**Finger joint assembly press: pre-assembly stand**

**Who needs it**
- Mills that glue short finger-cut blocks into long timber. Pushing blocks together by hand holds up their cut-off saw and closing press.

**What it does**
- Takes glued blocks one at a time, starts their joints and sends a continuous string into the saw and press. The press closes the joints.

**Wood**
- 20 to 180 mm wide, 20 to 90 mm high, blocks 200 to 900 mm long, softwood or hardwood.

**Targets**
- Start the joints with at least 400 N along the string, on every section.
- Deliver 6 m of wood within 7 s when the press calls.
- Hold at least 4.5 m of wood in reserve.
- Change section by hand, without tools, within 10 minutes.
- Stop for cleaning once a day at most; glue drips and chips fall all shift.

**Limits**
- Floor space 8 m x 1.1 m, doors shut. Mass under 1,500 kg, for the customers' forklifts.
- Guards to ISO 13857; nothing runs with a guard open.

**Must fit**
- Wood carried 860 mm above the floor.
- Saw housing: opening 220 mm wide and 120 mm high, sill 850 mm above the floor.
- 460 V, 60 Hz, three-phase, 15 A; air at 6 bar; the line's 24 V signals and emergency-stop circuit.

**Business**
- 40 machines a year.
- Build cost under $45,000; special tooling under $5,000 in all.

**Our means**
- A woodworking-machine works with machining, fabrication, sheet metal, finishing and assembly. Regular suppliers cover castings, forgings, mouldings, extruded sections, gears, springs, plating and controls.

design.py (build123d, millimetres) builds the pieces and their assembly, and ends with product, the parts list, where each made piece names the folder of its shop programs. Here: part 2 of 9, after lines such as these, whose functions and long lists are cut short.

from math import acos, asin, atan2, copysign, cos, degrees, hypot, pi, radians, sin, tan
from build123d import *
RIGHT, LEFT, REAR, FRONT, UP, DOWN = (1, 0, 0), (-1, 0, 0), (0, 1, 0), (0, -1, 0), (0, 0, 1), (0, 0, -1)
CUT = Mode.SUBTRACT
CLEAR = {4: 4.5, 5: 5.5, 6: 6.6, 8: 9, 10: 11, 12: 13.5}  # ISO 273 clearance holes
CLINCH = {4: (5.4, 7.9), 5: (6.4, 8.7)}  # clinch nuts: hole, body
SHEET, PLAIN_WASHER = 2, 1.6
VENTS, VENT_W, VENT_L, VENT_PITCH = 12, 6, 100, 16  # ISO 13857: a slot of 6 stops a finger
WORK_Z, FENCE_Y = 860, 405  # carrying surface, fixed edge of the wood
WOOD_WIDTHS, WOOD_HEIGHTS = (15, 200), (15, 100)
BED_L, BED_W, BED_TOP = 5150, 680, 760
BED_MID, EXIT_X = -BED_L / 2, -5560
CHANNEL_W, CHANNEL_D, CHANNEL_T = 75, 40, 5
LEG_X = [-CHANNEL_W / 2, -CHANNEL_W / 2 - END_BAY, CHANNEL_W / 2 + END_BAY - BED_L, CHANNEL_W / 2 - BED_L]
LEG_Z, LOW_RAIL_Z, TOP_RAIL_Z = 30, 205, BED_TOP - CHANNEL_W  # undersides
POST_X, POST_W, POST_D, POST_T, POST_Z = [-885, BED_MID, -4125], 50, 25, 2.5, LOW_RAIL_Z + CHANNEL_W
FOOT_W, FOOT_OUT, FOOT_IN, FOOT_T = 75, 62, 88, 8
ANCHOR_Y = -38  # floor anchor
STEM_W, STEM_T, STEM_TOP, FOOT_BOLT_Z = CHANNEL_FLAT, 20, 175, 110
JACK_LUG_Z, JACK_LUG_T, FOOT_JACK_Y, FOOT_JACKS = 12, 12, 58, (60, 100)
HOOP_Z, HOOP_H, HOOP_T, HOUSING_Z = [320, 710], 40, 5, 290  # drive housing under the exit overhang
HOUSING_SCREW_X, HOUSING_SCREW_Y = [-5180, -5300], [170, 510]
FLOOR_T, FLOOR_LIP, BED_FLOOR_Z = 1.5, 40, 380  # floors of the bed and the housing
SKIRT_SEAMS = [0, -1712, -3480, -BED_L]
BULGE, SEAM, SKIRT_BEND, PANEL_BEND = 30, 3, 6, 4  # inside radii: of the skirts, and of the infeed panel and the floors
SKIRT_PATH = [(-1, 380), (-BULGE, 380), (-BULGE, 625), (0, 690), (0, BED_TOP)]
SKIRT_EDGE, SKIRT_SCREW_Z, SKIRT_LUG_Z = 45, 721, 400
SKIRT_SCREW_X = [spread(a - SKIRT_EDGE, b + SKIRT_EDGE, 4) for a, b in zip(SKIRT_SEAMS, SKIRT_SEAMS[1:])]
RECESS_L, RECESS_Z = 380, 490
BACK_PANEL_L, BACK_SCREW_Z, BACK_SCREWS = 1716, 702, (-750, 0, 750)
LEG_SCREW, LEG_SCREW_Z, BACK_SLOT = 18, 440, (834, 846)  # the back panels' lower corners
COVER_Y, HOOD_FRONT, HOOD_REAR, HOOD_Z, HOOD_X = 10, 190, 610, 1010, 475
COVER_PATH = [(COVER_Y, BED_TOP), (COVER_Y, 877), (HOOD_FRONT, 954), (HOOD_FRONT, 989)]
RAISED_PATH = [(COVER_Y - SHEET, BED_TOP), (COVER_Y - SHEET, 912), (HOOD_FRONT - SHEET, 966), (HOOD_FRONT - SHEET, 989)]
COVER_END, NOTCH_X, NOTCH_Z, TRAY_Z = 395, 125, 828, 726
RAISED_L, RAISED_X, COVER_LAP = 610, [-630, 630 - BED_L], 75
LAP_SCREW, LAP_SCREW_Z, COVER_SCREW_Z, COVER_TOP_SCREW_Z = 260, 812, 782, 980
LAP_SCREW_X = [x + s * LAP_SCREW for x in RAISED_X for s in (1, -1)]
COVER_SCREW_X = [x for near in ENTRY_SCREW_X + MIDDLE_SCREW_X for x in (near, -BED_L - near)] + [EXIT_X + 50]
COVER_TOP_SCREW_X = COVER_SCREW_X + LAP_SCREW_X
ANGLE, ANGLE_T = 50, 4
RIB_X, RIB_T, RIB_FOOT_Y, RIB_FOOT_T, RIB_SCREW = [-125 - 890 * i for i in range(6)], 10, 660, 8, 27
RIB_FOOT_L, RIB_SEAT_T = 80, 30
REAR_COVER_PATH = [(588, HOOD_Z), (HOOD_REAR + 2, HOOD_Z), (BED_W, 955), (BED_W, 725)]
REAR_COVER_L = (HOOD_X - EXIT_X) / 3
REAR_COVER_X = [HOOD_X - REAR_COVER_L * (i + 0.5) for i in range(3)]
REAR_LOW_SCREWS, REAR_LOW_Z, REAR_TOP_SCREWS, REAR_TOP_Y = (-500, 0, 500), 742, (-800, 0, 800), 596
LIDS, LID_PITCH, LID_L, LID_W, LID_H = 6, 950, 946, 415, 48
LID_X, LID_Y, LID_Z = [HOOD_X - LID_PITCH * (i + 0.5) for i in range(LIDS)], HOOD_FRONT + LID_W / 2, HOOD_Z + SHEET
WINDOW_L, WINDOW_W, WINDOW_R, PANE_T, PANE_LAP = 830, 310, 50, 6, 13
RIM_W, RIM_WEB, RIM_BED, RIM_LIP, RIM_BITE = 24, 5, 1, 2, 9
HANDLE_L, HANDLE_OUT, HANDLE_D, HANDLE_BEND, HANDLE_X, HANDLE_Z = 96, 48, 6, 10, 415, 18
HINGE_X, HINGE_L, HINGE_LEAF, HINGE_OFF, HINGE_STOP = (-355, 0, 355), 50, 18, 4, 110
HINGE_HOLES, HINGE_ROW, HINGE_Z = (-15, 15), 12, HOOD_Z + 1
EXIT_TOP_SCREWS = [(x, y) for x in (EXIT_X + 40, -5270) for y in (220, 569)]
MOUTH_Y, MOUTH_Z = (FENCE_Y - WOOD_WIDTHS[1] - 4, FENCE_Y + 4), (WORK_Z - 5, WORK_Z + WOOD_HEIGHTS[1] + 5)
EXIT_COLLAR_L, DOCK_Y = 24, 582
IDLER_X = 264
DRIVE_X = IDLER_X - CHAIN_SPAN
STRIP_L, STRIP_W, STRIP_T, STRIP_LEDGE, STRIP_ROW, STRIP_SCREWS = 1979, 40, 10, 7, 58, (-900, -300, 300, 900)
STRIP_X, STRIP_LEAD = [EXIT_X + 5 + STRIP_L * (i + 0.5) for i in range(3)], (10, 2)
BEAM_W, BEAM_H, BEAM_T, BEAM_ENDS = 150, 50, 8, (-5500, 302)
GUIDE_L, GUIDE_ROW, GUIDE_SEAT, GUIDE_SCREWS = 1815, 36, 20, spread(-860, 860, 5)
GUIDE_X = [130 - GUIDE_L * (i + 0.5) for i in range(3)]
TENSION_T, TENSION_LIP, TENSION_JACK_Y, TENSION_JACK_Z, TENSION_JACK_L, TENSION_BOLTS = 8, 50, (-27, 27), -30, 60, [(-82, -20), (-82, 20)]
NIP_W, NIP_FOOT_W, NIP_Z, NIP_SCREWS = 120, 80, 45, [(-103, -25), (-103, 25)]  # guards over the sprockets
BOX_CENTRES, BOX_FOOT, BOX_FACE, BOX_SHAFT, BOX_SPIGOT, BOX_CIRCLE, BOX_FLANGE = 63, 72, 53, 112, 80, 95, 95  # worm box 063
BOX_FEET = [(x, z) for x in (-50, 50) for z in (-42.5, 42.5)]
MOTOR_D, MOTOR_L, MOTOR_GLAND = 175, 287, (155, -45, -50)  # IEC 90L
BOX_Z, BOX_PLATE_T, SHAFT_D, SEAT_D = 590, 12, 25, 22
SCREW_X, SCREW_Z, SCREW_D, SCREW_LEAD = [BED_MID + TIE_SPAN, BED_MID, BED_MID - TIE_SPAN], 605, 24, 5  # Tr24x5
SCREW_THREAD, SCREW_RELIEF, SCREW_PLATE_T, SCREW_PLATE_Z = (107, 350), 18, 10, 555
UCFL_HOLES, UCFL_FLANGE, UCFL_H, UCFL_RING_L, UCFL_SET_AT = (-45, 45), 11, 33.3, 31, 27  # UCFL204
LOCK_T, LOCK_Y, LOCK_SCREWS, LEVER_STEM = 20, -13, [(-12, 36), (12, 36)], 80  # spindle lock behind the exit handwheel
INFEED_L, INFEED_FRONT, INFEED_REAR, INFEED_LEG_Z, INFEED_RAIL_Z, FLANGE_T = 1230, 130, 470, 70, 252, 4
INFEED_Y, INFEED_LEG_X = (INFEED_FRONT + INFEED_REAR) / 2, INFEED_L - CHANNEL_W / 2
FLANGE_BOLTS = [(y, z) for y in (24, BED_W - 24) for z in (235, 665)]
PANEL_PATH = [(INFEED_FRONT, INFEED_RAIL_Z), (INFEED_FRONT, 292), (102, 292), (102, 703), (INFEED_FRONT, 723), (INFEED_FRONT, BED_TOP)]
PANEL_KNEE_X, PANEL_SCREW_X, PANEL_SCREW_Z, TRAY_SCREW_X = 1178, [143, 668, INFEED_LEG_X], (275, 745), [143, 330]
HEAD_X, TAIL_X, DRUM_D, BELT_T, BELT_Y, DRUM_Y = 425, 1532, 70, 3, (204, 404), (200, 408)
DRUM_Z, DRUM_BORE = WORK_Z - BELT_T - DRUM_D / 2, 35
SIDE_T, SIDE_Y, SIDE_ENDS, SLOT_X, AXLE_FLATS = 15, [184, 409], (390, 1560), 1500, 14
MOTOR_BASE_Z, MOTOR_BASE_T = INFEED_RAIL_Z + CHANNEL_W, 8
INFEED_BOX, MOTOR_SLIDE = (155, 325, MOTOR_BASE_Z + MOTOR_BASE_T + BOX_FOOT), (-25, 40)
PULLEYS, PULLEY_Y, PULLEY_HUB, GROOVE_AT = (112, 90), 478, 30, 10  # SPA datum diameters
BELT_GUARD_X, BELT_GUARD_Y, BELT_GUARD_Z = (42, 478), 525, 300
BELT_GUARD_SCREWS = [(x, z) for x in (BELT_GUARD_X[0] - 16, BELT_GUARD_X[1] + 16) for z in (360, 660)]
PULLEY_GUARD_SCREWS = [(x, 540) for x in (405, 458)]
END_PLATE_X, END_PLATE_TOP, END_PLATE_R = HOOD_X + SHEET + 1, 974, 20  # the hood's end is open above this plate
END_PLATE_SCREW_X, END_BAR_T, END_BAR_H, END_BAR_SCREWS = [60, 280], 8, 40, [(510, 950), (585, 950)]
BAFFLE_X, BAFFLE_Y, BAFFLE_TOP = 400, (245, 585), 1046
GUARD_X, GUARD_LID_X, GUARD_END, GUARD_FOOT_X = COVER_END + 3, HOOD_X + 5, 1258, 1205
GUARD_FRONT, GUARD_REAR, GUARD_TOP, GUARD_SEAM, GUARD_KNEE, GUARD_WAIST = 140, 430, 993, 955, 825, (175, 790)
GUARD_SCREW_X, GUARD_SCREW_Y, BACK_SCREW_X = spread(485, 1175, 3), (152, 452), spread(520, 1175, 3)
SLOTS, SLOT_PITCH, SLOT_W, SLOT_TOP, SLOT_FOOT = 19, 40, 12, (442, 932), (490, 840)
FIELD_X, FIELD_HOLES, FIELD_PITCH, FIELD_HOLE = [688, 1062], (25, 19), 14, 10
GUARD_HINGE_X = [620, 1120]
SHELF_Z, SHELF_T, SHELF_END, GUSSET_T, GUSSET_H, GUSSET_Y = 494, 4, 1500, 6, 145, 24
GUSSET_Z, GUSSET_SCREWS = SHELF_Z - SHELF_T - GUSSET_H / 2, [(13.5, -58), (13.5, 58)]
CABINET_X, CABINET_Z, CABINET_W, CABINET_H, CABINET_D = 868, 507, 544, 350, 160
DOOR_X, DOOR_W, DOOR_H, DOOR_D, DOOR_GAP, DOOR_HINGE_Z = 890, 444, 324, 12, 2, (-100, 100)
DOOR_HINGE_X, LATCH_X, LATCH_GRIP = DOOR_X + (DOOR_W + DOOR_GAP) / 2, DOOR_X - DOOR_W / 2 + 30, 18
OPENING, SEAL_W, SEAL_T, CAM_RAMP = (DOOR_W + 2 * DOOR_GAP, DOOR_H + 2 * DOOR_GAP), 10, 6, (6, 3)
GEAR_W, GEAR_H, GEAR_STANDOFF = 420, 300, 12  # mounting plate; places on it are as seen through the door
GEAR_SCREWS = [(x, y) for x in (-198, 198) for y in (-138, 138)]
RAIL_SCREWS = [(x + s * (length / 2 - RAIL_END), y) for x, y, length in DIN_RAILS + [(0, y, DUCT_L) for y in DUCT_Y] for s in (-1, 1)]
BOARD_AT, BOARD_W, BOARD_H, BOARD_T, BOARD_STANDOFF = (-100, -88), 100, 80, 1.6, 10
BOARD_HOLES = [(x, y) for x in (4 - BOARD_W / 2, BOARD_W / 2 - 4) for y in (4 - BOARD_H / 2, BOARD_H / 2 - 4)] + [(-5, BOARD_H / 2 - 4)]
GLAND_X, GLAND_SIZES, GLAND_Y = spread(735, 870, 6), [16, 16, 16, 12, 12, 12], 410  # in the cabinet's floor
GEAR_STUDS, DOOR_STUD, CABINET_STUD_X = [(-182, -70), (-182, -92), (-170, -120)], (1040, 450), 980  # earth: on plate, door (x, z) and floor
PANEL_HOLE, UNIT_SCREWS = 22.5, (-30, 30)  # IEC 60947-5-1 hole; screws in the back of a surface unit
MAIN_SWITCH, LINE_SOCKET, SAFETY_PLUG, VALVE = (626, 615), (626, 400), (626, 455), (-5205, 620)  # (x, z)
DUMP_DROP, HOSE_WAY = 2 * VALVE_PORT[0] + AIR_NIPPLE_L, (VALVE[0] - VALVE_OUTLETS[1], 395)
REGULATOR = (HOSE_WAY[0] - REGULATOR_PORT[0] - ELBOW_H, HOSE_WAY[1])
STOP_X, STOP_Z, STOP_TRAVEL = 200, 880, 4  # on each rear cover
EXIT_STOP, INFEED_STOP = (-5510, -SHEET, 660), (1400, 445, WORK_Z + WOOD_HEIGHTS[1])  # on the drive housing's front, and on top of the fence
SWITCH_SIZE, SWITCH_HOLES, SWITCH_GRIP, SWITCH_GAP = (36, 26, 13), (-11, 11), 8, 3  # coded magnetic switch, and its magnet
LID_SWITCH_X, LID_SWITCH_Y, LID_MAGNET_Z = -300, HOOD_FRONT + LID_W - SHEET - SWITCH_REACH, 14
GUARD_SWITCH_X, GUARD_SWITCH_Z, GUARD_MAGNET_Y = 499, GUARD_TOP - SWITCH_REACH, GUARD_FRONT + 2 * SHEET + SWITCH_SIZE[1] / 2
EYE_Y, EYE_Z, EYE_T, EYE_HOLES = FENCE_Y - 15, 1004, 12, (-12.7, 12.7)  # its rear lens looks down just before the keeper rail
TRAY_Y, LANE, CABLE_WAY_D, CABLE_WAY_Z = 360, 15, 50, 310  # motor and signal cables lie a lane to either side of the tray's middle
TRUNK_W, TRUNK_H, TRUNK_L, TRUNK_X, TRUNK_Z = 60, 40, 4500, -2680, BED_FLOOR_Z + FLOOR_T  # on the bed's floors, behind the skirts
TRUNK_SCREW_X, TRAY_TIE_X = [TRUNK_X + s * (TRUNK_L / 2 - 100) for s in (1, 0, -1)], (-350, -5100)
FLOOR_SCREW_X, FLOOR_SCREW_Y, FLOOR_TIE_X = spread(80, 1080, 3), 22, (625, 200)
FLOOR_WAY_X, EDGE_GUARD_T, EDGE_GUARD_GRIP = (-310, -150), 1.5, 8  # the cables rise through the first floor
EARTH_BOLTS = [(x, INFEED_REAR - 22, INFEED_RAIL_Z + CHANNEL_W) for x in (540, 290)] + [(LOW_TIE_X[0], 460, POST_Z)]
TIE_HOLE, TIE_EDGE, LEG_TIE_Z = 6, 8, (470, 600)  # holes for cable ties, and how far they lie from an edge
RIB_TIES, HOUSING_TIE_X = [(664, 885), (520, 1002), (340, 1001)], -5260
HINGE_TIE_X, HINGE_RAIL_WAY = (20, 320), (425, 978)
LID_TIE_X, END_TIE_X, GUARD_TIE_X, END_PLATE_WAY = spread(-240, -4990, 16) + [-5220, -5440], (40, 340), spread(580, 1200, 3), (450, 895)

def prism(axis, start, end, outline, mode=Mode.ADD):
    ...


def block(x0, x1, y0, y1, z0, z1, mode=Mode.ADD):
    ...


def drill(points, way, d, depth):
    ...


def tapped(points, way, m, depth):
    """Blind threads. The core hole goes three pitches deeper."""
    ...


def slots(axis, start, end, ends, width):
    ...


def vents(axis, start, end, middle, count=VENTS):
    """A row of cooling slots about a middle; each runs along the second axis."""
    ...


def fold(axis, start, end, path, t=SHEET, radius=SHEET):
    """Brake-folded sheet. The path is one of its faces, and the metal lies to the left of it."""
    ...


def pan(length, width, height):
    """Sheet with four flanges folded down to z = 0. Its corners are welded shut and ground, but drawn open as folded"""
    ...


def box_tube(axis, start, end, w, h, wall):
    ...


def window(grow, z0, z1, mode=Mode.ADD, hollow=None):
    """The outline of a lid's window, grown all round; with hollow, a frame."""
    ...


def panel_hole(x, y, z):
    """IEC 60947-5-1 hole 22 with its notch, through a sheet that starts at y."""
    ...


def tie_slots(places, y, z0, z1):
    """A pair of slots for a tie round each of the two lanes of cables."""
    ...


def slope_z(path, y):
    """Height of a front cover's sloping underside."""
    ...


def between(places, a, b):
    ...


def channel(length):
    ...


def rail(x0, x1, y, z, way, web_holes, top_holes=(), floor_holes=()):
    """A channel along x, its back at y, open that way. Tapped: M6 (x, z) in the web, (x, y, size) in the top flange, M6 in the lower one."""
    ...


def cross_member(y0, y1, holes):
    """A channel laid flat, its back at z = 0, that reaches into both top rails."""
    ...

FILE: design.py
def post(top):
    with BuildPart() as part:
        box_tube("z", 0, top - POST_Z, POST_W, POST_D, POST_T)
        drill([(-POST_W / 2, 0, 30)], RIGHT, 4, POST_T)  # vent for welding
    return part.part


def make_post():
    return post(TOP_RAIL_Z)


def make_short_post():
    return post(SCREW_PLATE_Z)


def make_screw_plate():
    with BuildPart() as part:
        block(-65, 65, 0, SCREW_PLATE_T, SCREW_PLATE_Z - SCREW_Z, TOP_RAIL_Z - SCREW_Z)
        drill([(0, 0, 0)], REAR, 26, SCREW_PLATE_T)
        drill([(x, 0, 0) for x in UCFL_HOLES], REAR, 10, SCREW_PLATE_T)
        drill([(x, 0, z) for x, z in LOCK_SCREWS], REAR, 6, SCREW_PLATE_T)
    return part.part


def make_cover_strip():
    with BuildPart() as part:
        block(EXIT_X + 10, 0, COVER_Y, COVER_Y + 5, BED_TOP, BED_TOP + 40)
        drill([(x, COVER_Y, COVER_SCREW_Z) for x in COVER_SCREW_X + RAISED_X], REAR, 5, 5)
    return part.part


def make_skirt_lug():
    with BuildPart() as part:
        Box(130, BULGE, BULGE)
        tapped([(s * SKIRT_EDGE, -BULGE / 2, 0) for s in (-1, 1)], REAR, 6, 12)
    return part.part


def make_housing_hoop():
    x = EXIT_X + SHEET
    with BuildPart() as part:
        fold("z", -HOOP_H / 2, HOOP_H / 2, [(-BED_L, BED_W), (x, BED_W), (x, 0), (-BED_L, 0)], HOOP_T, HOOP_T)
        drill([(at, 0, 0) for at in HOUSING_SCREW_X], REAR, 6, BED_W)
        drill([(x, y, 0) for y in HOUSING_SCREW_Y], RIGHT, 6, HOOP_T)
    return part.part


def bed_floor(bay):
    """Shuts a bay from below, catches the glue and carries the trunking. It is notched round the posts; its lips reach into the legs, and lie on their webs."""
    x1, x0 = [-CHANNEL_T, *LEG_X[1:3], CHANNEL_T - BED_L][bay:bay + 2]
    low, top, front, rear, flange = BED_FLOOR_Z, BED_FLOOR_Z + FLOOR_LIP, CHANNEL_T, BED_W - CHANNEL_T, (CHANNEL_W - CHANNEL_T) / 2
    notches = [(LEG_X[bay] - flange, CHANNEL_T, CHANNEL_D), (POST_X[bay], POST_W, POST_D), (LEG_X[bay + 1] + flange, CHANNEL_T, CHANNEL_D)]
    with BuildPart() as part:
        fold("x", x0 + 0.5, x1 - 0.5, [(front, top), (front, low), (rear, low), (rear, top)], FLOOR_T, PANEL_BEND)
        for x, width, depth in notches:
            with Locations((x, 0, low), (x, BED_W, low)):
                Box(width + 1, 2 * depth + 1, 2 * FLOOR_LIP, mode=CUT)
        drill([(x, TRAY_Y, low) for x in between(TRUNK_SCREW_X, x0, x1)], UP, CLINCH[5][0], FLOOR_T)
        if ties := between(TRAY_TIE_X, x0, x1):
            tie_slots(ties, TRAY_Y, low, TRUNK_Z)
        if between(FLOOR_WAY_X, x0, x1):
            block(*FLOOR_WAY_X, TRAY_Y - TRUNK_W / 2 - 1, TRAY_Y + TRUNK_W / 2 + 1, low, TRUNK_Z, CUT)
    return part.part


def make_entry_floor():
    return bed_floor(0)


def make_middle_floor():
    return bed_floor(1)


def make_exit_floor():
    return bed_floor(2)


def make_housing_floor():
    """Lies in the lower hoop, and rises behind the last legs to the bed's floor. The drives' cooling air enters here."""
    x, z = EXIT_X + SHEET + HOOP_T, HOOP_Z[0] - HOOP_H / 2
    with BuildPart() as part:
        fold("y", HOOP_T, BED_W - HOOP_T, [(x, z), (-BED_L, z), (-BED_L, BED_FLOOR_Z + FLOOR_T)], FLOOR_T, FLOOR_T)
        fillet(part.edges().filter_by(Axis.Z).group_by(Axis.X)[0], HOOP_T + 1)
        for y in (BED_W / 4, 3 * BED_W / 4):
            vents("z", z, z + FLOOR_T, ((x - BED_L) / 2, y))
        tie_slots([HOUSING_TIE_X], TRAY_Y, z, z + FLOOR_T)
    return part.part


def make_jack_lug():
    with BuildPart() as part:
        w = CHANNEL_W / 2
        prism("z", 0, JACK_LUG_T, [(-w, CHANNEL_D), (w, CHANNEL_D), (w, 50), (15, 76), (-15, 76), (-w, 50)])
        drill([(0, FOOT_JACK_Y, 0)], UP, 12, JACK_LUG_T)
    return part.part


def make_foot_plate():
    with BuildPart() as part:
        block(-FOOT_W / 2, FOOT_W / 2, -FOOT_OUT, FOOT_IN, 0, FOOT_T)
        fillet(part.edges().filter_by(Axis.Z), 3)
        drill([(0, ANCHOR_Y, 0)], UP, CLEAR[12], FOOT_T)
    return part.part


def make_foot_stem():
    with BuildPart() as part:
        block(-STEM_W / 2, STEM_W / 2, CHANNEL_T, CHANNEL_T + STEM_T, FOOT_T, STEM_TOP)
        drill([(0, CHANNEL_T, FOOT_BOLT_Z)], REAR, 12, STEM_T)
    return part.part


def make_infeed_flange():
    with BuildPart() as part:
        block(0, FLANGE_T, COVER_Y, BED_W - COVER_Y, LOW_RAIL_Z + 5, BED_TOP)
        drill([(0, y, z) for y, z in FLANGE_BOLTS], RIGHT, CLEAR[8], FLANGE_T)
        drill([(0, TRAY_Y, CABLE_WAY_Z)], RIGHT, CABLE_WAY_D, FLANGE_T)
    return part.part


def make_infeed_front_rail():
    panel = [(x, PANEL_SCREW_Z[1]) for x in TRAY_SCREW_X + PANEL_SCREW_X[1:]]
    return rail(FLANGE_T, INFEED_L, INFEED_FRONT, TOP_RAIL_Z, REAR, panel, [(x, GUARD_SCREW_Y[0], 6) for x in GUARD_SCREW_X])


def make_infeed_rear_rail():
    top = [(x, GUARD_SCREW_Y[1], 6) for x in END_PLATE_SCREW_X + BACK_SCREW_X]
    return rail(FLANGE_T, INFEED_L, INFEED_REAR, TOP_RAIL_Z, FRONT, [(x, PANEL_SCREW_Z[1]) for x in PANEL_SCREW_X], top)


def infeed_sill(y, way, top_holes=()):
    panel = [(x, PANEL_SCREW_Z[0]) for x in PANEL_SCREW_X[:2]]
    return rail(FLANGE_T, INFEED_L - CHANNEL_W, y, INFEED_RAIL_Z, way, panel, top_holes, FLOOR_SCREW_X)


def make_infeed_front_sill():
    return infeed_sill(INFEED_FRONT, REAR)


def make_infeed_rear_sill():
    return infeed_sill(INFEED_REAR, FRONT, [(x, y, 6) for x, y, _ in EARTH_BOLTS[:2]])


def make_infeed_tie():
    return channel(INFEED_REAR - INFEED_FRONT - 2 * CHANNEL_D)


def make_infeed_cross_member():
    return cross_member(INFEED_FRONT, INFEED_REAR, [(x, y + SIDE_T / 2) for x in (-20, 20) for y in SIDE_Y])


def make_motor_base():
    """Slotted along x: the V-belt's centres shorten by 20 to lay it in, and lengthen by 14 to tension it."""
    with BuildPart() as part:
        block(-92, 108, INFEED_FRONT + 10 - INFEED_BOX[1], INFEED_REAR - 10 - INFEED_BOX[1], 0, MOTOR_BASE_T)
        slots("z", 0, MOTOR_BASE_T, [[(x + dx, y) for dx in MOTOR_SLIDE] for x, y in BOX_FEET], CLEAR[8])
    return part.part


def make_infeed_end_panel():
    with BuildPart() as part:
        block(INFEED_L, INFEED_L + SHEET, INFEED_FRONT, INFEED_REAR, SHELF_Z, BED_TOP)
    return part.part


def make_infeed_bulkhead():
    """Stands between the legs' inner flanges, and shuts the motor's room toward the shelf."""
    x = INFEED_L - CHANNEL_W
    with BuildPart() as part:
        block(x, x + FLOOR_T, INFEED_FRONT + CHANNEL_D, INFEED_REAR - CHANNEL_D, INFEED_RAIL_Z, BED_TOP)
    return part.part


def make_gusset_foot():
    with BuildPart() as part:
        block(0, GUSSET_T, 0, CHANNEL_D, -GUSSET_H / 2, GUSSET_H / 2)
        drill([(0, y, z) for y, z in GUSSET_SCREWS], RIGHT, CLEAR[8], GUSSET_T)
    return part.part


def make_shelf_gusset():
    length, half = SHELF_END - INFEED_L - GUSSET_T, GUSSET_T / 2
    with BuildPart() as part:
        prism("y", -half, half, [(0, 0), (0, -GUSSET_H), (15, -GUSSET_H), (length, -28), (length, 0)])
        prism("y", -half, half, [(50, -22), (50, -95), (205, -22)], CUT)
    return part.part


def make_shelf():
    with BuildPart() as part:
        z = SHELF_Z - SHELF_T
        fold("y", INFEED_FRONT, INFEED_REAR, [(INFEED_L, z), (SHELF_END, z), (SHELF_END, z + 30)], SHELF_T, SHELF_T)
    return part.part


# ======== Grey skin
def skirt(bay, recess_end=None):
    """At a handwheel the top flange runs on down, flat, in place of the bulge."""
    x1, x0 = SKIRT_SEAMS[bay:bay + 2]
    screws = SKIRT_SCREW_X[bay]
    with BuildPart() as part:
        fold("x", x0 + SEAM / 2 * (x0 != recess_end), x1 - SEAM / 2 * (x1 != recess_end), SKIRT_PATH, radius=SKIRT_BEND)
        if recess_end is not None:
            inward, top = 1 if recess_end < BED_MID else -1, SKIRT_PATH[3][1] + 4
            block(recess_end, recess_end + inward * RECESS_L, -2 * BULGE, 1, RECESS_Z, top, CUT)
            block(recess_end, recess_end + inward * (RECESS_L - SHEET), -SHEET, 0, RECESS_Z, top)
            drill([(SCREW_X[bay], 0, SCREW_Z)], FRONT, 30, SHEET)
        if recess_end == -BED_L:
            drill([(SCREW_X[bay] + x, 0, SCREW_Z + z) for x, z in LOCK_SCREWS], FRONT, CLEAR[6], SHEET)
        drill([(x, 0, SKIRT_SCREW_Z) for x in screws], FRONT, CLEAR[6], SHEET)
        drill([(x, -BULGE, SKIRT_LUG_Z) for x in screws[::3]], FRONT, CLEAR[6], SHEET)
    return part.part


def make_entry_skirt():
    return skirt(0, 0)


def make_middle_skirt():
    return skirt(1)


def make_exit_skirt():
    return skirt(2, -BED_L)


def make_recess_ledge():
    with BuildPart() as part:
        fold("y", -BULGE / 2, BULGE / 2, [(0, SKIRT_PATH[0][1] + 3 - RECESS_Z), (0, 0), (-RECESS_L, 0)])
        fillet(part.edges().filter_by(Axis.X).group_by(Axis.Z)[0], SKIRT_BEND)
    return part.part


def make_recess_cheek():
    (y, knee), (_, top) = SKIRT_PATH[2:4]
    with BuildPart() as part:
        prism("x", 0, SHEET, [(0, RECESS_Z), (0, top), (-SHEET, top), (y - SHEET, knee), (y - SHEET, RECESS_Z)])
    return part.part


def make_back_panel():
    z = SKIRT_PATH[0][1]
    with BuildPart() as part:
        fold("x", 1 - BACK_PANEL_L / 2, BACK_PANEL_L / 2 - 1, [(0, REAR_COVER_PATH[-1][1] - 2), (0, z), (15, z)], 1.5, 1.5)
        drill([(x, 0, BACK_SCREW_Z) for x in BACK_SCREWS], REAR, CLEAR[6], 1.5)
        slots("y", 0, 1.5, [[(s * x, LEG_SCREW_Z) for x in BACK_SLOT] for s in (-1, 1)], CLEAR[6])
    return part.part


def make_drive_housing():
    x = EXIT_X + SHEET
    with BuildPart() as part:
        fold("z", HOUSING_Z, BED_TOP, [(-BED_L - 1, 0), (x, 0), (x, BED_W)])
        drill([(at, 0, z) for at in HOUSING_SCREW_X for z in HOOP_Z], FRONT, CLEAR[6], SHEET)
        drill([(x, y, z) for y in HOUSING_SCREW_Y for z in HOOP_Z], LEFT, CLEAR[6], SHEET)
        vents("x", EXIT_X, x, (BED_W / 2, HOOP_Z[1] - 80), 2 * VENTS)
        panel_hole(*EXIT_STOP)
    return part.part


def make_drive_housing_back():
    """The rear motor and its terminal box stand out through it."""
    with BuildPart() as part:
        block(EXIT_X, -BED_L - 1, BED_W, BED_W + SHEET, HOUSING_Z, REAR_COVER_PATH[-1][1] - 2)
        drill([(DRIVE_X - BOX_CENTRES, BED_W, BOX_Z)], REAR, MOTOR_D + 5, SHEET)
        block(DRIVE_X - BOX_CENTRES, DRIVE_X + 74, BED_W, BED_W + SHEET, BOX_Z - 54, BOX_Z + 54, CUT)
        drill([(x, BED_W, z) for x in HOUSING_SCREW_X for z in HOOP_Z], REAR, CLEAR[6], SHEET)
        for at in UNIT_SCREWS:
            drill([(REGULATOR[0], BED_W, REGULATOR[1] + at), *[(VALVE[0] + at, BED_W, VALVE[1] - drop) for drop in (0, DUMP_DROP)]], REAR, CLEAR[5], SHEET)
        drill([(HOSE_WAY[0], BED_W, HOSE_WAY[1])], REAR, 14, SHEET)
    return part.part


def make_chain_tray():
    y = INFEED_FRONT - SHEET
    with BuildPart() as part:
        fold("x", FLANGE_T + 1, COVER_END, [(COVER_Y, NOTCH_Z + 12), (COVER_Y, TRAY_Z), (y, TRAY_Z), (y, BED_TOP - 1)])
        drill([(x, y, PANEL_SCREW_Z[1]) for x in TRAY_SCREW_X], FRONT, CLEAR[6], SHEET)
    return part.part


def make_chain_tray_end():
    y, (waist_y, waist_z) = INFEED_FRONT - SHEET - 1, GUARD_WAIST
    with BuildPart() as part:
        prism("x", 0, SHEET, [(COVER_Y, TRAY_Z), (y, TRAY_Z), (y, BED_TOP + 1), (waist_y, BED_TOP + 1), (waist_y, waist_z),
                              (GUARD_FRONT, NOTCH_Z - 2), (COVER_Y, NOTCH_Z - 2)])
    return part.part


def make_infeed_panel():
    """A dished panel; its entry end folds back between mitred top and bottom."""
    (y, low), (_, high), (_, top) = PANEL_PATH[2:5]
    root, depth = PANEL_KNEE_X - SHEET, INFEED_FRONT - SHEET - y
    run, r = INFEED_L - SHEET - PANEL_KNEE_X, PANEL_BEND
    slope = Plane((root, y, high), x_dir=RIGHT, z_dir=(0, high - top, INFEED_FRONT - y))
    flap = Plane((PANEL_KNEE_X, y, high - r), x_dir=(run, depth - 0.5, 0), z_dir=(depth - 0.5, -run, 0))
    slope_l, flap_l = hypot(top - high, INFEED_FRONT - y) - r, hypot(run, depth - 0.5)
    with BuildPart() as part:
        fold("x", FLANGE_T + 1, INFEED_L, PANEL_PATH, radius=r)
        block(root, INFEED_L, y - SHEET, y + r, low - SHEET, high, CUT)
        prism("z", low - SHEET, low, [(root, y + r), (INFEED_L, y + r), (INFEED_L, y + depth - r)], CUT)
        with BuildSketch(slope):
            Polygon((0, -5), (INFEED_L - root, -5), (INFEED_L - root, slope_l), (0, r - 1), align=None)
        extrude(amount=2 * SHEET, both=True, mode=CUT)
        fold("z", low + r, high - r, [(PANEL_KNEE_X + run, y + depth - 0.5), (PANEL_KNEE_X, y), (root - 10, y)], radius=r)
        with BuildSketch(flap):
            Polygon((3, 0), (flap_l, 0), (flap_l, top - high), align=None)
        extrude(amount=SHEET)
        drill([(x, INFEED_FRONT, PANEL_SCREW_Z[0]) for x in PANEL_SCREW_X], FRONT, CLEAR[6], SHEET)
        drill([(x, INFEED_FRONT, PANEL_SCREW_Z[1]) for x in TRAY_SCREW_X + PANEL_SCREW_X[1:]], FRONT, CLEAR[6], SHEET)
    return part.part


def make_infeed_back_panel():
    y0, y1, (x, _, z) = INFEED_REAR, INFEED_REAR + SHEET, INFEED_BOX
    w, h = (side / 2 for side in OPENING)
    with BuildPart() as part:
        block(FLANGE_T + 1, INFEED_L, y0, y1, INFEED_RAIL_Z, BED_TOP - 2)
        block(DOOR_X - w, DOOR_X + w, y0, y1, CABINET_Z - h, CABINET_Z + h, CUT)
        slots("y", y0, y1, [[(x + dx, z) for dx in MOTOR_SLIDE]], 40)
        drill([(at, y0, row) for at in PANEL_SCREW_X for row in PANEL_SCREW_Z], REAR, CLEAR[6], SHEET)
        drill([(at, y0, row) for at, row in BELT_GUARD_SCREWS], REAR, CLINCH[5][0], SHEET)
        drill([(DOOR_HINGE_X + HINGE_ROW, y0, CABINET_Z + at + dz) for at in DOOR_HINGE_Z for dz in HINGE_HOLES], REAR, CLINCH[4][0], SHEET)
        drill([(MAIN_SWITCH[0], y0, MAIN_SWITCH[1] + dz) for dz in UNIT_SCREWS], REAR, CLEAR[5], SHEET)
        drill([(MAIN_SWITCH[0], y0, MAIN_SWITCH[1])], REAR, 25, SHEET)
        drill([(at, y0, row) for at, row in (LINE_SOCKET, SAFETY_PLUG)], REAR, 16.3, SHEET)
    return part.part


def make_infeed_floor():
    """Shuts the infeed from below, with vents under the motor's fan. The cables lie on it, tied through pairs of slots."""
    z = INFEED_RAIL_Z - FLOOR_T
    with BuildPart() as part:
        block(FLANGE_T + 6, INFEED_L - CHANNEL_W - 6, INFEED_FRONT + 5, INFEED_REAR - 5, z, INFEED_RAIL_Z)
        drill([(x, y, z) for x in FLOOR_SCREW_X for y in (INFEED_FRONT + FLOOR_SCREW_Y, INFEED_REAR - FLOOR_SCREW_Y)], UP, CLEAR[6], FLOOR_T)
        tie_slots(FLOOR_TIE_X, TRAY_Y, z, INFEED_RAIL_Z)
        vents("z", z, INFEED_RAIL_Z, (INFEED_BOX[0] + BOX_FLANGE + MOTOR_L, INFEED_Y - VENT_L / 2))
    return part.part


def make_belt_guard():
    (x0, x1), y = BELT_GUARD_X, INFEED_REAR + SHEET
    with BuildPart() as part:
        fold("z", BELT_GUARD_Z, BED_TOP - 2, [(x0 - 28, y), (x0, y), (x0, BELT_GUARD_Y), (x1, BELT_GUARD_Y), (x1, y), (x1 + 28, y)])
        drill([(x, y, z) for x, z in BELT_GUARD_SCREWS], REAR, CLEAR[5], SHEET)
    return part.part


def make_belt_guard_floor():
    with BuildPart() as part:
        block(BELT_GUARD_X[0] - 1, BELT_GUARD_X[1] + 1, INFEED_REAR + SHEET + 1, BELT_GUARD_Y + 1, BELT_GUARD_Z - SHEET, BELT_GUARD_Z)
    return part.part


def make_cabinet():
    with BuildPart() as part:
        pan(CABINET_W, CABINET_H, CABINET_D)
        drill([(DOOR_X - CABINET_X + x, y, CABINET_D) for x, y in GEAR_SCREWS], DOWN, 8.7, SHEET)
        for x, m in zip(GLAND_X, GLAND_SIZES):
            drill([(x - CABINET_X, -CABINET_H / 2, INFEED_REAR - GLAND_Y)], REAR, m + 0.3, SHEET)
        drill([(CABINET_STUD_X - CABINET_X, -CABINET_H / 2, INFEED_REAR - GLAND_Y)], REAR, 6, SHEET)
    return part.part


def make_cabinet_door():
    with BuildPart() as part:
        pan(DOOR_W, DOOR_H, DOOR_D)
        drill([(DOOR_HINGE_X - DOOR_X - HINGE_ROW, at + dy, DOOR_D) for at in DOOR_HINGE_Z for dy in HINGE_HOLES], DOWN, CLINCH[4][0], SHEET)
        drill([(LATCH_X - DOOR_X, 0, DOOR_D)], DOWN, PANEL_HOLE, SHEET)
        drill([(DOOR_STUD[0] - DOOR_X, CABINET_Z - DOOR_STUD[1], DOOR_D)], DOWN, 6, SHEET)
    return part.part


def make_door_frame():
    """A rebate behind the door's opening. It carries the seal, and the latch's cam turns behind it."""
    (w, h), depth = OPENING, LATCH_GRIP - SHEET
    with BuildPart() as part:
        pan(w + 4 * SHEET, h + 4 * SHEET, depth)
        Box(w - 2 * SEAL_W, h - 2 * SEAL_W, 2 * depth, mode=CUT)
    return part.part


def make_mounting_plate():
    with BuildPart() as part:
        block(-GEAR_W / 2, GEAR_W / 2, -GEAR_H / 2, GEAR_H / 2, -SHEET, 0)
        drill([(x, y, 0) for x, y in GEAR_SCREWS], DOWN, CLEAR[6], SHEET)
        drill([(x, y, 0) for x, y in RAIL_SCREWS], DOWN, 4, SHEET)
        drill([(x, y, 0) for x, y in GEAR_STUDS], DOWN, 6, SHEET)
        drill([(BOARD_AT[0] + x, BOARD_AT[1] + y, 0) for x, y in BOARD_HOLES], DOWN, 4.2, SHEET)
    return part.part


def make_interface_board():
    """Relays that latch the start, and pass run, full and clear between the line, the sensor, the contactors and the valve."""
    with BuildPart() as part:
        block(-BOARD_W / 2, BOARD_W / 2, -BOARD_H / 2, BOARD_H / 2, 0, BOARD_T)
        drill([(x, y, 0) for x, y in BOARD_HOLES], UP, 3.2, BOARD_T)
    return part.part


# ======== Red covers and hood
def front_cover(x0, x1):
    with BuildPart() as part:
        fold("x", x0, x1, COVER_PATH)
        if x1 > NOTCH_X:
            block(NOTCH_X, x1, 0, COVER_Y, BED_TOP, NOTCH_Z, CUT)
        drill([(x, COVER_Y, COVER_SCREW_Z) for x in between(COVER_SCREW_X, x0, x1)], FRONT, CLEAR[5], SHEET)
        drill([(x, COVER_Y, LAP_SCREW_Z) for x in between(LAP_SCREW_X, x0, x1)], FRONT, CLINCH[5][0], SHEET)
        drill([(x, HOOD_FRONT, COVER_TOP_SCREW_Z) for x in between(COVER_TOP_SCREW_X, x0, x1)], FRONT, CLEAR[5], SHEET)
    return part.part


def make_entry_cover():
    return front_cover(RAISED_X[0] + RAISED_L / 2 - COVER_LAP, COVER_END)


def make_first_middle_cover():
    return front_cover(BED_MID + 0.5, RAISED_X[0] - RAISED_L / 2 + COVER_LAP)


def make_second_middle_cover():
    return front_cover(RAISED_X[1] + RAISED_L / 2 - COVER_LAP, BED_MID - 0.5)


def make_exit_cover():
    return front_cover(EXIT_X + SHEET + 0.5, RAISED_X[1] - RAISED_L / 2 + COVER_LAP)


def make_raised_cover():
    front, back = RAISED_PATH[0][0], RAISED_PATH[-1][0]
    with BuildPart() as part:
        fold("x", -RAISED_L / 2, RAISED_L / 2, RAISED_PATH)
        drill([(0, front, COVER_SCREW_Z)], FRONT, CLEAR[5], SHEET)
        for x in (-LAP_SCREW, LAP_SCREW):
            drill([(x, front, LAP_SCREW_Z), (x, back, COVER_TOP_SCREW_Z)], FRONT, CLEAR[5], SHEET)
    return part.part


def make_raised_cheek():
    y0, y1 = COVER_Y, HOOD_FRONT - 2 * SHEET - 1
    with BuildPart() as part:
        prism("x", -SHEET / 2, SHEET / 2, [(y0, slope_z(COVER_PATH, y0) + 3), (y1, slope_z(COVER_PATH, y1) + 3),
                                           (y1, slope_z(RAISED_PATH, y1)), (y0, slope_z(RAISED_PATH, y0))])
    return part.part


def make_entry_cheek():
    y0, y1 = COVER_Y - SHEET, GUARD_FRONT
    with BuildPart() as part:
        prism("x", 0, SHEET, [(y0, NOTCH_Z), (y1, NOTCH_Z), (y1, slope_z(COVER_PATH, y1) + SHEET), (y0, slope_z(COVER_PATH, y0) + SHEET)])
    return part.part


def hood_angle(y, way):
    """Angle 50 x 50 x 4, its heel at y under the lids' edge."""
    outline = [(0, 0), (ANGLE, 0), (ANGLE, ANGLE_T), (ANGLE_T, ANGLE_T), (ANGLE_T, ANGLE), (0, ANGLE)]
    prism("x", EXIT_X + SHEET, HOOD_X, [(y + way[1] * u, HOOD_Z - v) for u, v in outline])
    drill([(x, row, HOOD_Z) for x, row in EXIT_TOP_SCREWS if abs(row - y) < ANGLE], DOWN, 5, ANGLE_T)

def make_hinge_rail():
    with BuildPart() as part:
        hood_angle(HOOD_FRONT, REAR)
        drill([(x, HOOD_FRONT, COVER_TOP_SCREW_Z) for x in COVER_TOP_SCREW_X], REAR, 5, ANGLE_T)
        drill([(x + at + dx, HOOD_FRONT, HINGE_Z - HINGE_ROW) for x in LID_X for at in HINGE_X for dx in HINGE_HOLES], REAR, 4, ANGLE_T)
        drill([(x, HOOD_FRONT + ANGLE - TIE_EDGE, HOOD_Z) for x in HINGE_TIE_X], DOWN, TIE_HOLE, ANGLE_T)
        drill([(HINGE_RAIL_WAY[0], HOOD_FRONT, HINGE_RAIL_WAY[1])], REAR, 20, ANGLE_T)
    return part.part


def make_lid_rail():
    with BuildPart() as part:
        hood_angle(HOOD_REAR, FRONT)
        drill([(x + dx, REAR_TOP_Y, HOOD_Z) for x in REAR_COVER_X for dx in REAR_TOP_SCREWS], DOWN, 5, ANGLE_T)
        drill([(x + LID_SWITCH_X + dx, LID_SWITCH_Y, HOOD_Z) for x in LID_X for dx in SWITCH_HOLES], DOWN, 4, ANGLE_T)
        drill([(EXIT_X + SWITCH_SIZE[1] / 2, DOCK_Y + dy, HOOD_Z) for dy in SWITCH_HOLES], DOWN, 4, ANGLE_T)
        drill([(x, HOOD_REAR, HOOD_Z - ANGLE + TIE_EDGE) for x in (*LID_TIE_X, *END_TIE_X)], FRONT, TIE_HOLE, ANGLE_T)
    return part.part


def make_hood_rib():
    """Reaches over both chains from the rear, so that the front beam can slide under it."""
    front, rear, under, foot = HOOD_FRONT + ANGLE_T, HOOD_REAR - ANGLE_T, HOOD_Z - ANGLE_T, BED_TOP + RIB_FOOT_T
    with BuildPart() as part:
        prism("x", -RIB_T / 2, RIB_T / 2, [(front, 988), (540, 988), (590, 930), (643, foot), (677, foot), (677, 945), (665, 957),
                                           (rear, 957), (rear, under), (555, under), (540, 1020), (400, 1020), (245, under), (front, under)])
        drill([(-RIB_T / 2, EYE_Y + dy, EYE_Z) for dy in EYE_HOLES], RIGHT, 3, RIB_T)
        drill([(-RIB_T / 2, *at) for at in RIB_TIES], RIGHT, RIB_T, RIB_T)
    return part.part


def make_rib_foot():
    with BuildPart() as part:
        block(-RIB_FOOT_L / 2, RIB_FOOT_L / 2, -19, 19, 0, RIB_FOOT_T)
        drill([(s * RIB_SCREW, 0, 0) for s in (-1, 1)], UP, CLEAR[8], RIB_FOOT_T)
    return part.part


def make_hood_end_bar():
    """Ties the rails' free ends to each other and to the end plate. It shuts the gap between the first lid and the infeed guard, and is cranked down behind it."""
    x, under, low = END_PLATE_X - SHEET, HOOD_Z - ANGLE_T, END_PLATE_TOP - END_BAR_H
    front, rear, toe = HOOD_FRONT + ANGLE_T, HOOD_REAR - ANGLE_T, HOOD_Z - ANGLE
    with BuildPart() as part:
        prism("x", x - END_BAR_T, x, [(front, under), (front, under - END_BAR_H), (GUARD_REAR - 17, under - END_BAR_H), (GUARD_REAR, low), (HOOD_REAR, low),
                                      (HOOD_REAR, toe), (rear, toe), (rear, END_PLATE_TOP), (GUARD_REAR + 17, END_PLATE_TOP), (GUARD_REAR, under)])
        drill([(x, y, z) for y, z in END_BAR_SCREWS], LEFT, 5, END_BAR_T)
    return part.part


def make_hood_baffle():
    """A trough behind the hood's open end, which keeps a hand from the chain. Its wall is slotted over the lid rail, and reaches up into the lid."""
    rear, under = HOOD_REAR - ANGLE_T, HOOD_Z - ANGLE_T
    with BuildPart() as part:
        fold("y", BAFFLE_Y[0], rear, [(END_PLATE_X - SHEET - END_BAR_T, END_PLATE_TOP), (BAFFLE_X, END_PLATE_TOP), (BAFFLE_X, BAFFLE_TOP)])
        block(BAFFLE_X - SHEET, BAFFLE_X, HOOD_REAR - ANGLE - 1, rear, under, HOOD_Z + 1, CUT)
        block(BAFFLE_X - SHEET, BAFFLE_X, BAFFLE_Y[1], rear, under - 6, BAFFLE_TOP, CUT)
    return part.part


def make_rear_cover():
    with BuildPart() as part:
        fold("x", 2.5 - REAR_COVER_L / 2, REAR_COVER_L / 2, REAR_COVER_PATH)
        drill([(x, BED_W, REAR_LOW_Z) for x in REAR_LOW_SCREWS], REAR, CLEAR[6], SHEET)
        drill([(x, REAR_TOP_Y, HOOD_Z) for x in REAR_TOP_SCREWS], UP, CLEAR[5], SHEET)
        panel_hole(STOP_X, BED_W, STOP_Z)
    return part.part


def make_exit_end_plate():
    with BuildPart() as part:
        prism("x", 0, SHEET, [*COVER_PATH[:3], (HOOD_FRONT, HOOD_Z), *REAR_COVER_PATH[1:3], (BED_W, BED_TOP)])
        block(0, SHEET, *MOUTH_Y, *MOUTH_Z, CUT)
        block(0, SHEET, DOCK_Y - SWITCH_SIZE[0] / 2 - 2, DOCK_Y + SWITCH_SIZE[0] / 2 + 2, HOOD_Z - ANGLE_T - SWITCH_SIZE[2] - 2, HOOD_Z, CUT)
    return part.part


def make_exit_collar():
    """It enters the saw's housing, which shuts the mouth. The dock switch lets the drives run only against the coded magnet on that housing."""
    (front, rear), (low, top) = MOUTH_Y, MOUTH_Z
    with BuildPart() as part:
        fold("x", -EXIT_COLLAR_L, 0, [(front, low), (front, top), (rear, top), (rear, low)])
    return part.part


def make_exit_top():
    with BuildPart() as part:
        block(EXIT_X, HOOD_X - LIDS * LID_PITCH - 2, HOOD_FRONT, REAR_COVER_PATH[0][0] - 1, HOOD_Z, LID_Z)
        drill([(x, y, HOOD_Z) for x, y in EXIT_TOP_SCREWS], UP, CLEAR[5], SHEET)
    return part.part


def make_entry_end_plate():
    """Closes the hood's overhang behind the infeed, up to the opening under the first lid; the V-belt rises through its floor."""
    with BuildPart() as part:
        fold("y", GUARD_REAR + SHEET, BED_W - 1, [(FLANGE_T + 1, BED_TOP), (END_PLATE_X, BED_TOP), (END_PLATE_X, END_PLATE_TOP)])
        fillet(part.edges().filter_by(Axis.X).group_by(Axis.Z)[-1].sort_by(Axis.Y)[-1], END_PLATE_R)
        drill([(END_PLATE_X, y, z) for y, z in END_BAR_SCREWS], LEFT, CLEAR[5], SHEET)
        drill([(END_PLATE_X, *END_PLATE_WAY)], LEFT, 14, SHEET)
        drill([(*at, BED_TOP) for at in PULLEY_GUARD_SCREWS], UP, CLINCH[5][0], SHEET)
        block(HEAD_X - 125, HEAD_X + 40, PULLEY_Y - 4, PULLEY_Y + 24, BED_TOP, BED_TOP + SHEET, CUT)
        drill([(at, GUARD_SCREW_Y[1], BED_TOP) for at in END_PLATE_SCREW_X], UP, CLEAR[6], SHEET)
    return part.part


def make_pulley_guard():
    """Stands on the entry end plate's floor, and reaches over the head roller's pulley."""
    front, rear, foot, top = PULLEY_Y - 8, PULLEY_Y + PULLEY_HUB + 14, BED_TOP + SHEET, DRUM_Z + PULLEYS[1] / 2 + 7
    with BuildPart() as part:
        fold("x", HEAD_X - 37, HOOD_X - 2, [(front, DRUM_Z + 16), (front, top), (rear, top), (rear, foot), (rear + 30, foot)])
        drill([(*at, foot) for at in PULLEY_GUARD_SCREWS], UP, CLEAR[5], SHEET)
    return part.part


def lid_hinge_holes(y):
    return [(at + dx, y, HINGE_Z + HINGE_ROW - LID_Z) for at in HINGE_X for dx in HINGE_HOLES]


def make_lid():
    with BuildPart() as part:
        pan(LID_L, LID_W, LID_H)
        window(0, LID_H - SHEET, LID_H, CUT)
        drill(lid_hinge_holes(-LID_W / 2), REAR, CLEAR[4], SHEET)
        drill([(LID_SWITCH_X + dx, LID_W / 2, LID_MAGNET_Z) for dx in SWITCH_HOLES], FRONT, 4, SHEET)
    return part.part


def make_hinge_strip():
    y = SHEET - LID_W / 2
    with BuildPart() as part:
        block(HINGE_X[0] - 40, HINGE_X[-1] + 40, y, y + 4, 3, 23)
        drill(lid_hinge_holes(y), REAR, 4, 4)
    return part.part


def make_lid_handle():
    """A wire pull at the lid's rear corner."""
    half = HANDLE_L / 2
    with BuildPart() as part:
        with BuildLine() as path:
            FilletPolyline((-half, 0), (-half, HANDLE_OUT), (half, HANDLE_OUT), (half, 0), radius=HANDLE_BEND)
        with BuildSketch(Plane((-half, 0, 0), z_dir=REAR)):
            Circle(HANDLE_D / 2)
        sweep(path=path.line)
    return part.part


def make_pane():
    """It laps over the lid's steel all round, so it can't be pushed in."""
    with BuildPart() as part:
        window(PANE_LAP, -PANE_T / 2, PANE_T / 2)
    return part.part


def make_glazing_rubber():
    """S section, z = 0 on the lid: the lower groove takes the lid's sheet, the upper one the pane."""
    top = RIM_BED + PANE_T + RIM_LIP
    with BuildPart() as part:
        window(RIM_W - RIM_WEB, 0, top, hollow=PANE_LAP - RIM_BITE)
        chamfer(part.edges().group_by(Axis.Z)[-1], 1.5)
        window(PANE_LAP, RIM_BED, RIM_BED + PANE_T, CUT)
        window(RIM_BITE, -SHEET - RIM_LIP, RIM_BED, hollow=-RIM_WEB)
        window(RIM_W, -SHEET, 0, CUT, hollow=0)
    return part.part


# ======== Infeed guard
def make_guard_side():
    waist_y, waist_z = GUARD_WAIST
    foot, ledge = BED_TOP + SHEET, HOOD_FRONT - 3
    with BuildPart() as part:
        fold("x", GUARD_X, GUARD_END, [(ledge, GUARD_TOP), (GUARD_FRONT, GUARD_TOP), (GUARD_FRONT, GUARD_KNEE), GUARD_WAIST,
                                       (waist_y, foot), (INFEED_FRONT + 3, foot)])
        block(HOOD_X, GUARD_END, GUARD_FRONT + 14, ledge, GUARD_TOP - SHEET, GUARD_TOP, CUT)
        block(GUARD_FOOT_X, GUARD_END, INFEED_FRONT, waist_y + SHEET, BED_TOP, waist_z - 4, CUT)
        ends = [[(x + i * SLOT_PITCH, z) for x, z in (SLOT_TOP, SLOT_FOOT)] for i in range(SLOTS)]
        slots("y", GUARD_FRONT, GUARD_FRONT + SHEET, ends, SLOT_W)
        drill([(x, GUARD_SCREW_Y[0], BED_TOP) for x in GUARD_SCREW_X], UP, CLEAR[6], SHEET)
        drill([(GUARD_SWITCH_X + dx, GUARD_FRONT, GUARD_SWITCH_Z) for dx in SWITCH_HOLES], REAR, 4, SHEET)
        block(HOOD_X, GUARD_SWITCH_X + 22, GUARD_FRONT, ledge, GUARD_TOP - 2.5 * SHEET, GUARD_TOP, CUT)  # room for the lid's magnet
    return part.part


def make_guard_back():
    with BuildPart() as part:
        fold("x", GUARD_LID_X, GUARD_END, [(GUARD_REAR, GUARD_SEAM - 2), (GUARD_REAR, BED_TOP), (INFEED_REAR - 2, BED_TOP)])
        drill([(x, GUARD_SCREW_Y[1], BED_TOP) for x in BACK_SCREW_X], UP, CLEAR[6], SHEET)
        drill([(x + dx, GUARD_REAR, GUARD_SEAM - 1 - HINGE_ROW) for x in GUARD_HINGE_X for dx in HINGE_HOLES], REAR, CLINCH[4][0], SHEET)
        drill([(x, GUARD_REAR, END_PLATE_WAY[1] + dz) for x in GUARD_TIE_X for dz in (-TIE_HOLE, TIE_HOLE)], REAR, TIE_HOLE, SHEET)
    return part.part


def make_guard_end():
    low, mouth, top = GUARD_WAIST[1], WORK_Z + WOOD_HEIGHTS[1] + 7, GUARD_TOP - SHEET
    front, rear = SIDE_Y[0] - 1, SIDE_Y[1] + SIDE_T + 1
    with BuildPart() as part:
        prism("x", 0, SHEET, [(GUARD_FRONT, top), (GUARD_FRONT, GUARD_KNEE), GUARD_WAIST, (front, low), (front, mouth),
                              (rear - 10, mouth), (rear - 10, WORK_Z), (rear, WORK_Z), (rear, low), (GUARD_REAR + SHEET, low),
                              (GUARD_REAR + SHEET, GUARD_SEAM - 2), (GUARD_REAR - 1, GUARD_SEAM - 2), (GUARD_REAR - 1, top)])
    return part.part


def make_guard_cheek():
    y0, y1 = GUARD_FRONT + 1, HOOD_FRONT - 3
    with BuildPart() as part:
        prism("x", -SHEET, 0, [(y0, slope_z(COVER_PATH, y0) + 4), (y1, slope_z(COVER_PATH, y1) + 4), (y1, GUARD_TOP - 1), (y0, GUARD_TOP - 1)])
    return part.part


def make_guard_lid():
    front = GUARD_FRONT - 3.5
    with BuildPart() as part:
        fold("x", GUARD_LID_X, GUARD_END + SHEET, [(front, GUARD_SEAM), (front, GUARD_TOP), (GUARD_REAR, GUARD_TOP), (GUARD_REAR, GUARD_SEAM)])
        drill([(x + dx, GUARD_REAR, GUARD_SEAM - 1 + HINGE_ROW) for x in GUARD_HINGE_X for dx in HINGE_HOLES], REAR, CLINCH[4][0], SHEET)
        drill([(GUARD_SWITCH_X + dx, GUARD_MAGNET_Y, GUARD_TOP) for dx in SWITCH_HOLES], UP, 4, SHEET)
        with Locations(*[(x, (GUARD_FRONT + GUARD_REAR) / 2, GUARD_TOP) for x in FIELD_X]):
            with GridLocations(FIELD_PITCH, FIELD_PITCH, *FIELD_HOLES):
                Cylinder(FIELD_HOLE / 2, 3 * SHEET, mode=CUT)
    return part.part


# ======== Chain beams
def beam(side, guides, fittings=(), under=()):
    """Box tube, its middle on the x axis; side is the way of the wood, guides are the M6 holes on that side, fittings and under the M8 holes on top and below."""
    top = BEAM_H / 2
    with BuildPart() as part:
        box_tube("x", *BEAM_ENDS, BEAM_W, BEAM_H, BEAM_T)
        drill([(DRIVE_X, 0, top)], DOWN, 32, BEAM_H)
        drill([(DRIVE_X + x, y, top) for x, y in NIP_SCREWS], DOWN, 6, BEAM_T)
        drill([(x + dx, side * STRIP_ROW, top) for x in STRIP_X for dx in STRIP_SCREWS], DOWN, 6, BEAM_T)
        drill([(x + dx, -side * GUIDE_ROW, top) for x in GUIDE_X for dx in GUIDE_SCREWS] + [(x, side * y, top) for x, y in guides], DOWN, 6, BEAM_T)
        drill([(IDLER_X + x, y, top) for x, y in TENSION_BOLTS] + [(x, y, top) for x, y in fittings], DOWN, 8, BEAM_T)
        drill([(x, y, -top) for x, y in under], UP, 8, BEAM_T)
    return part.part
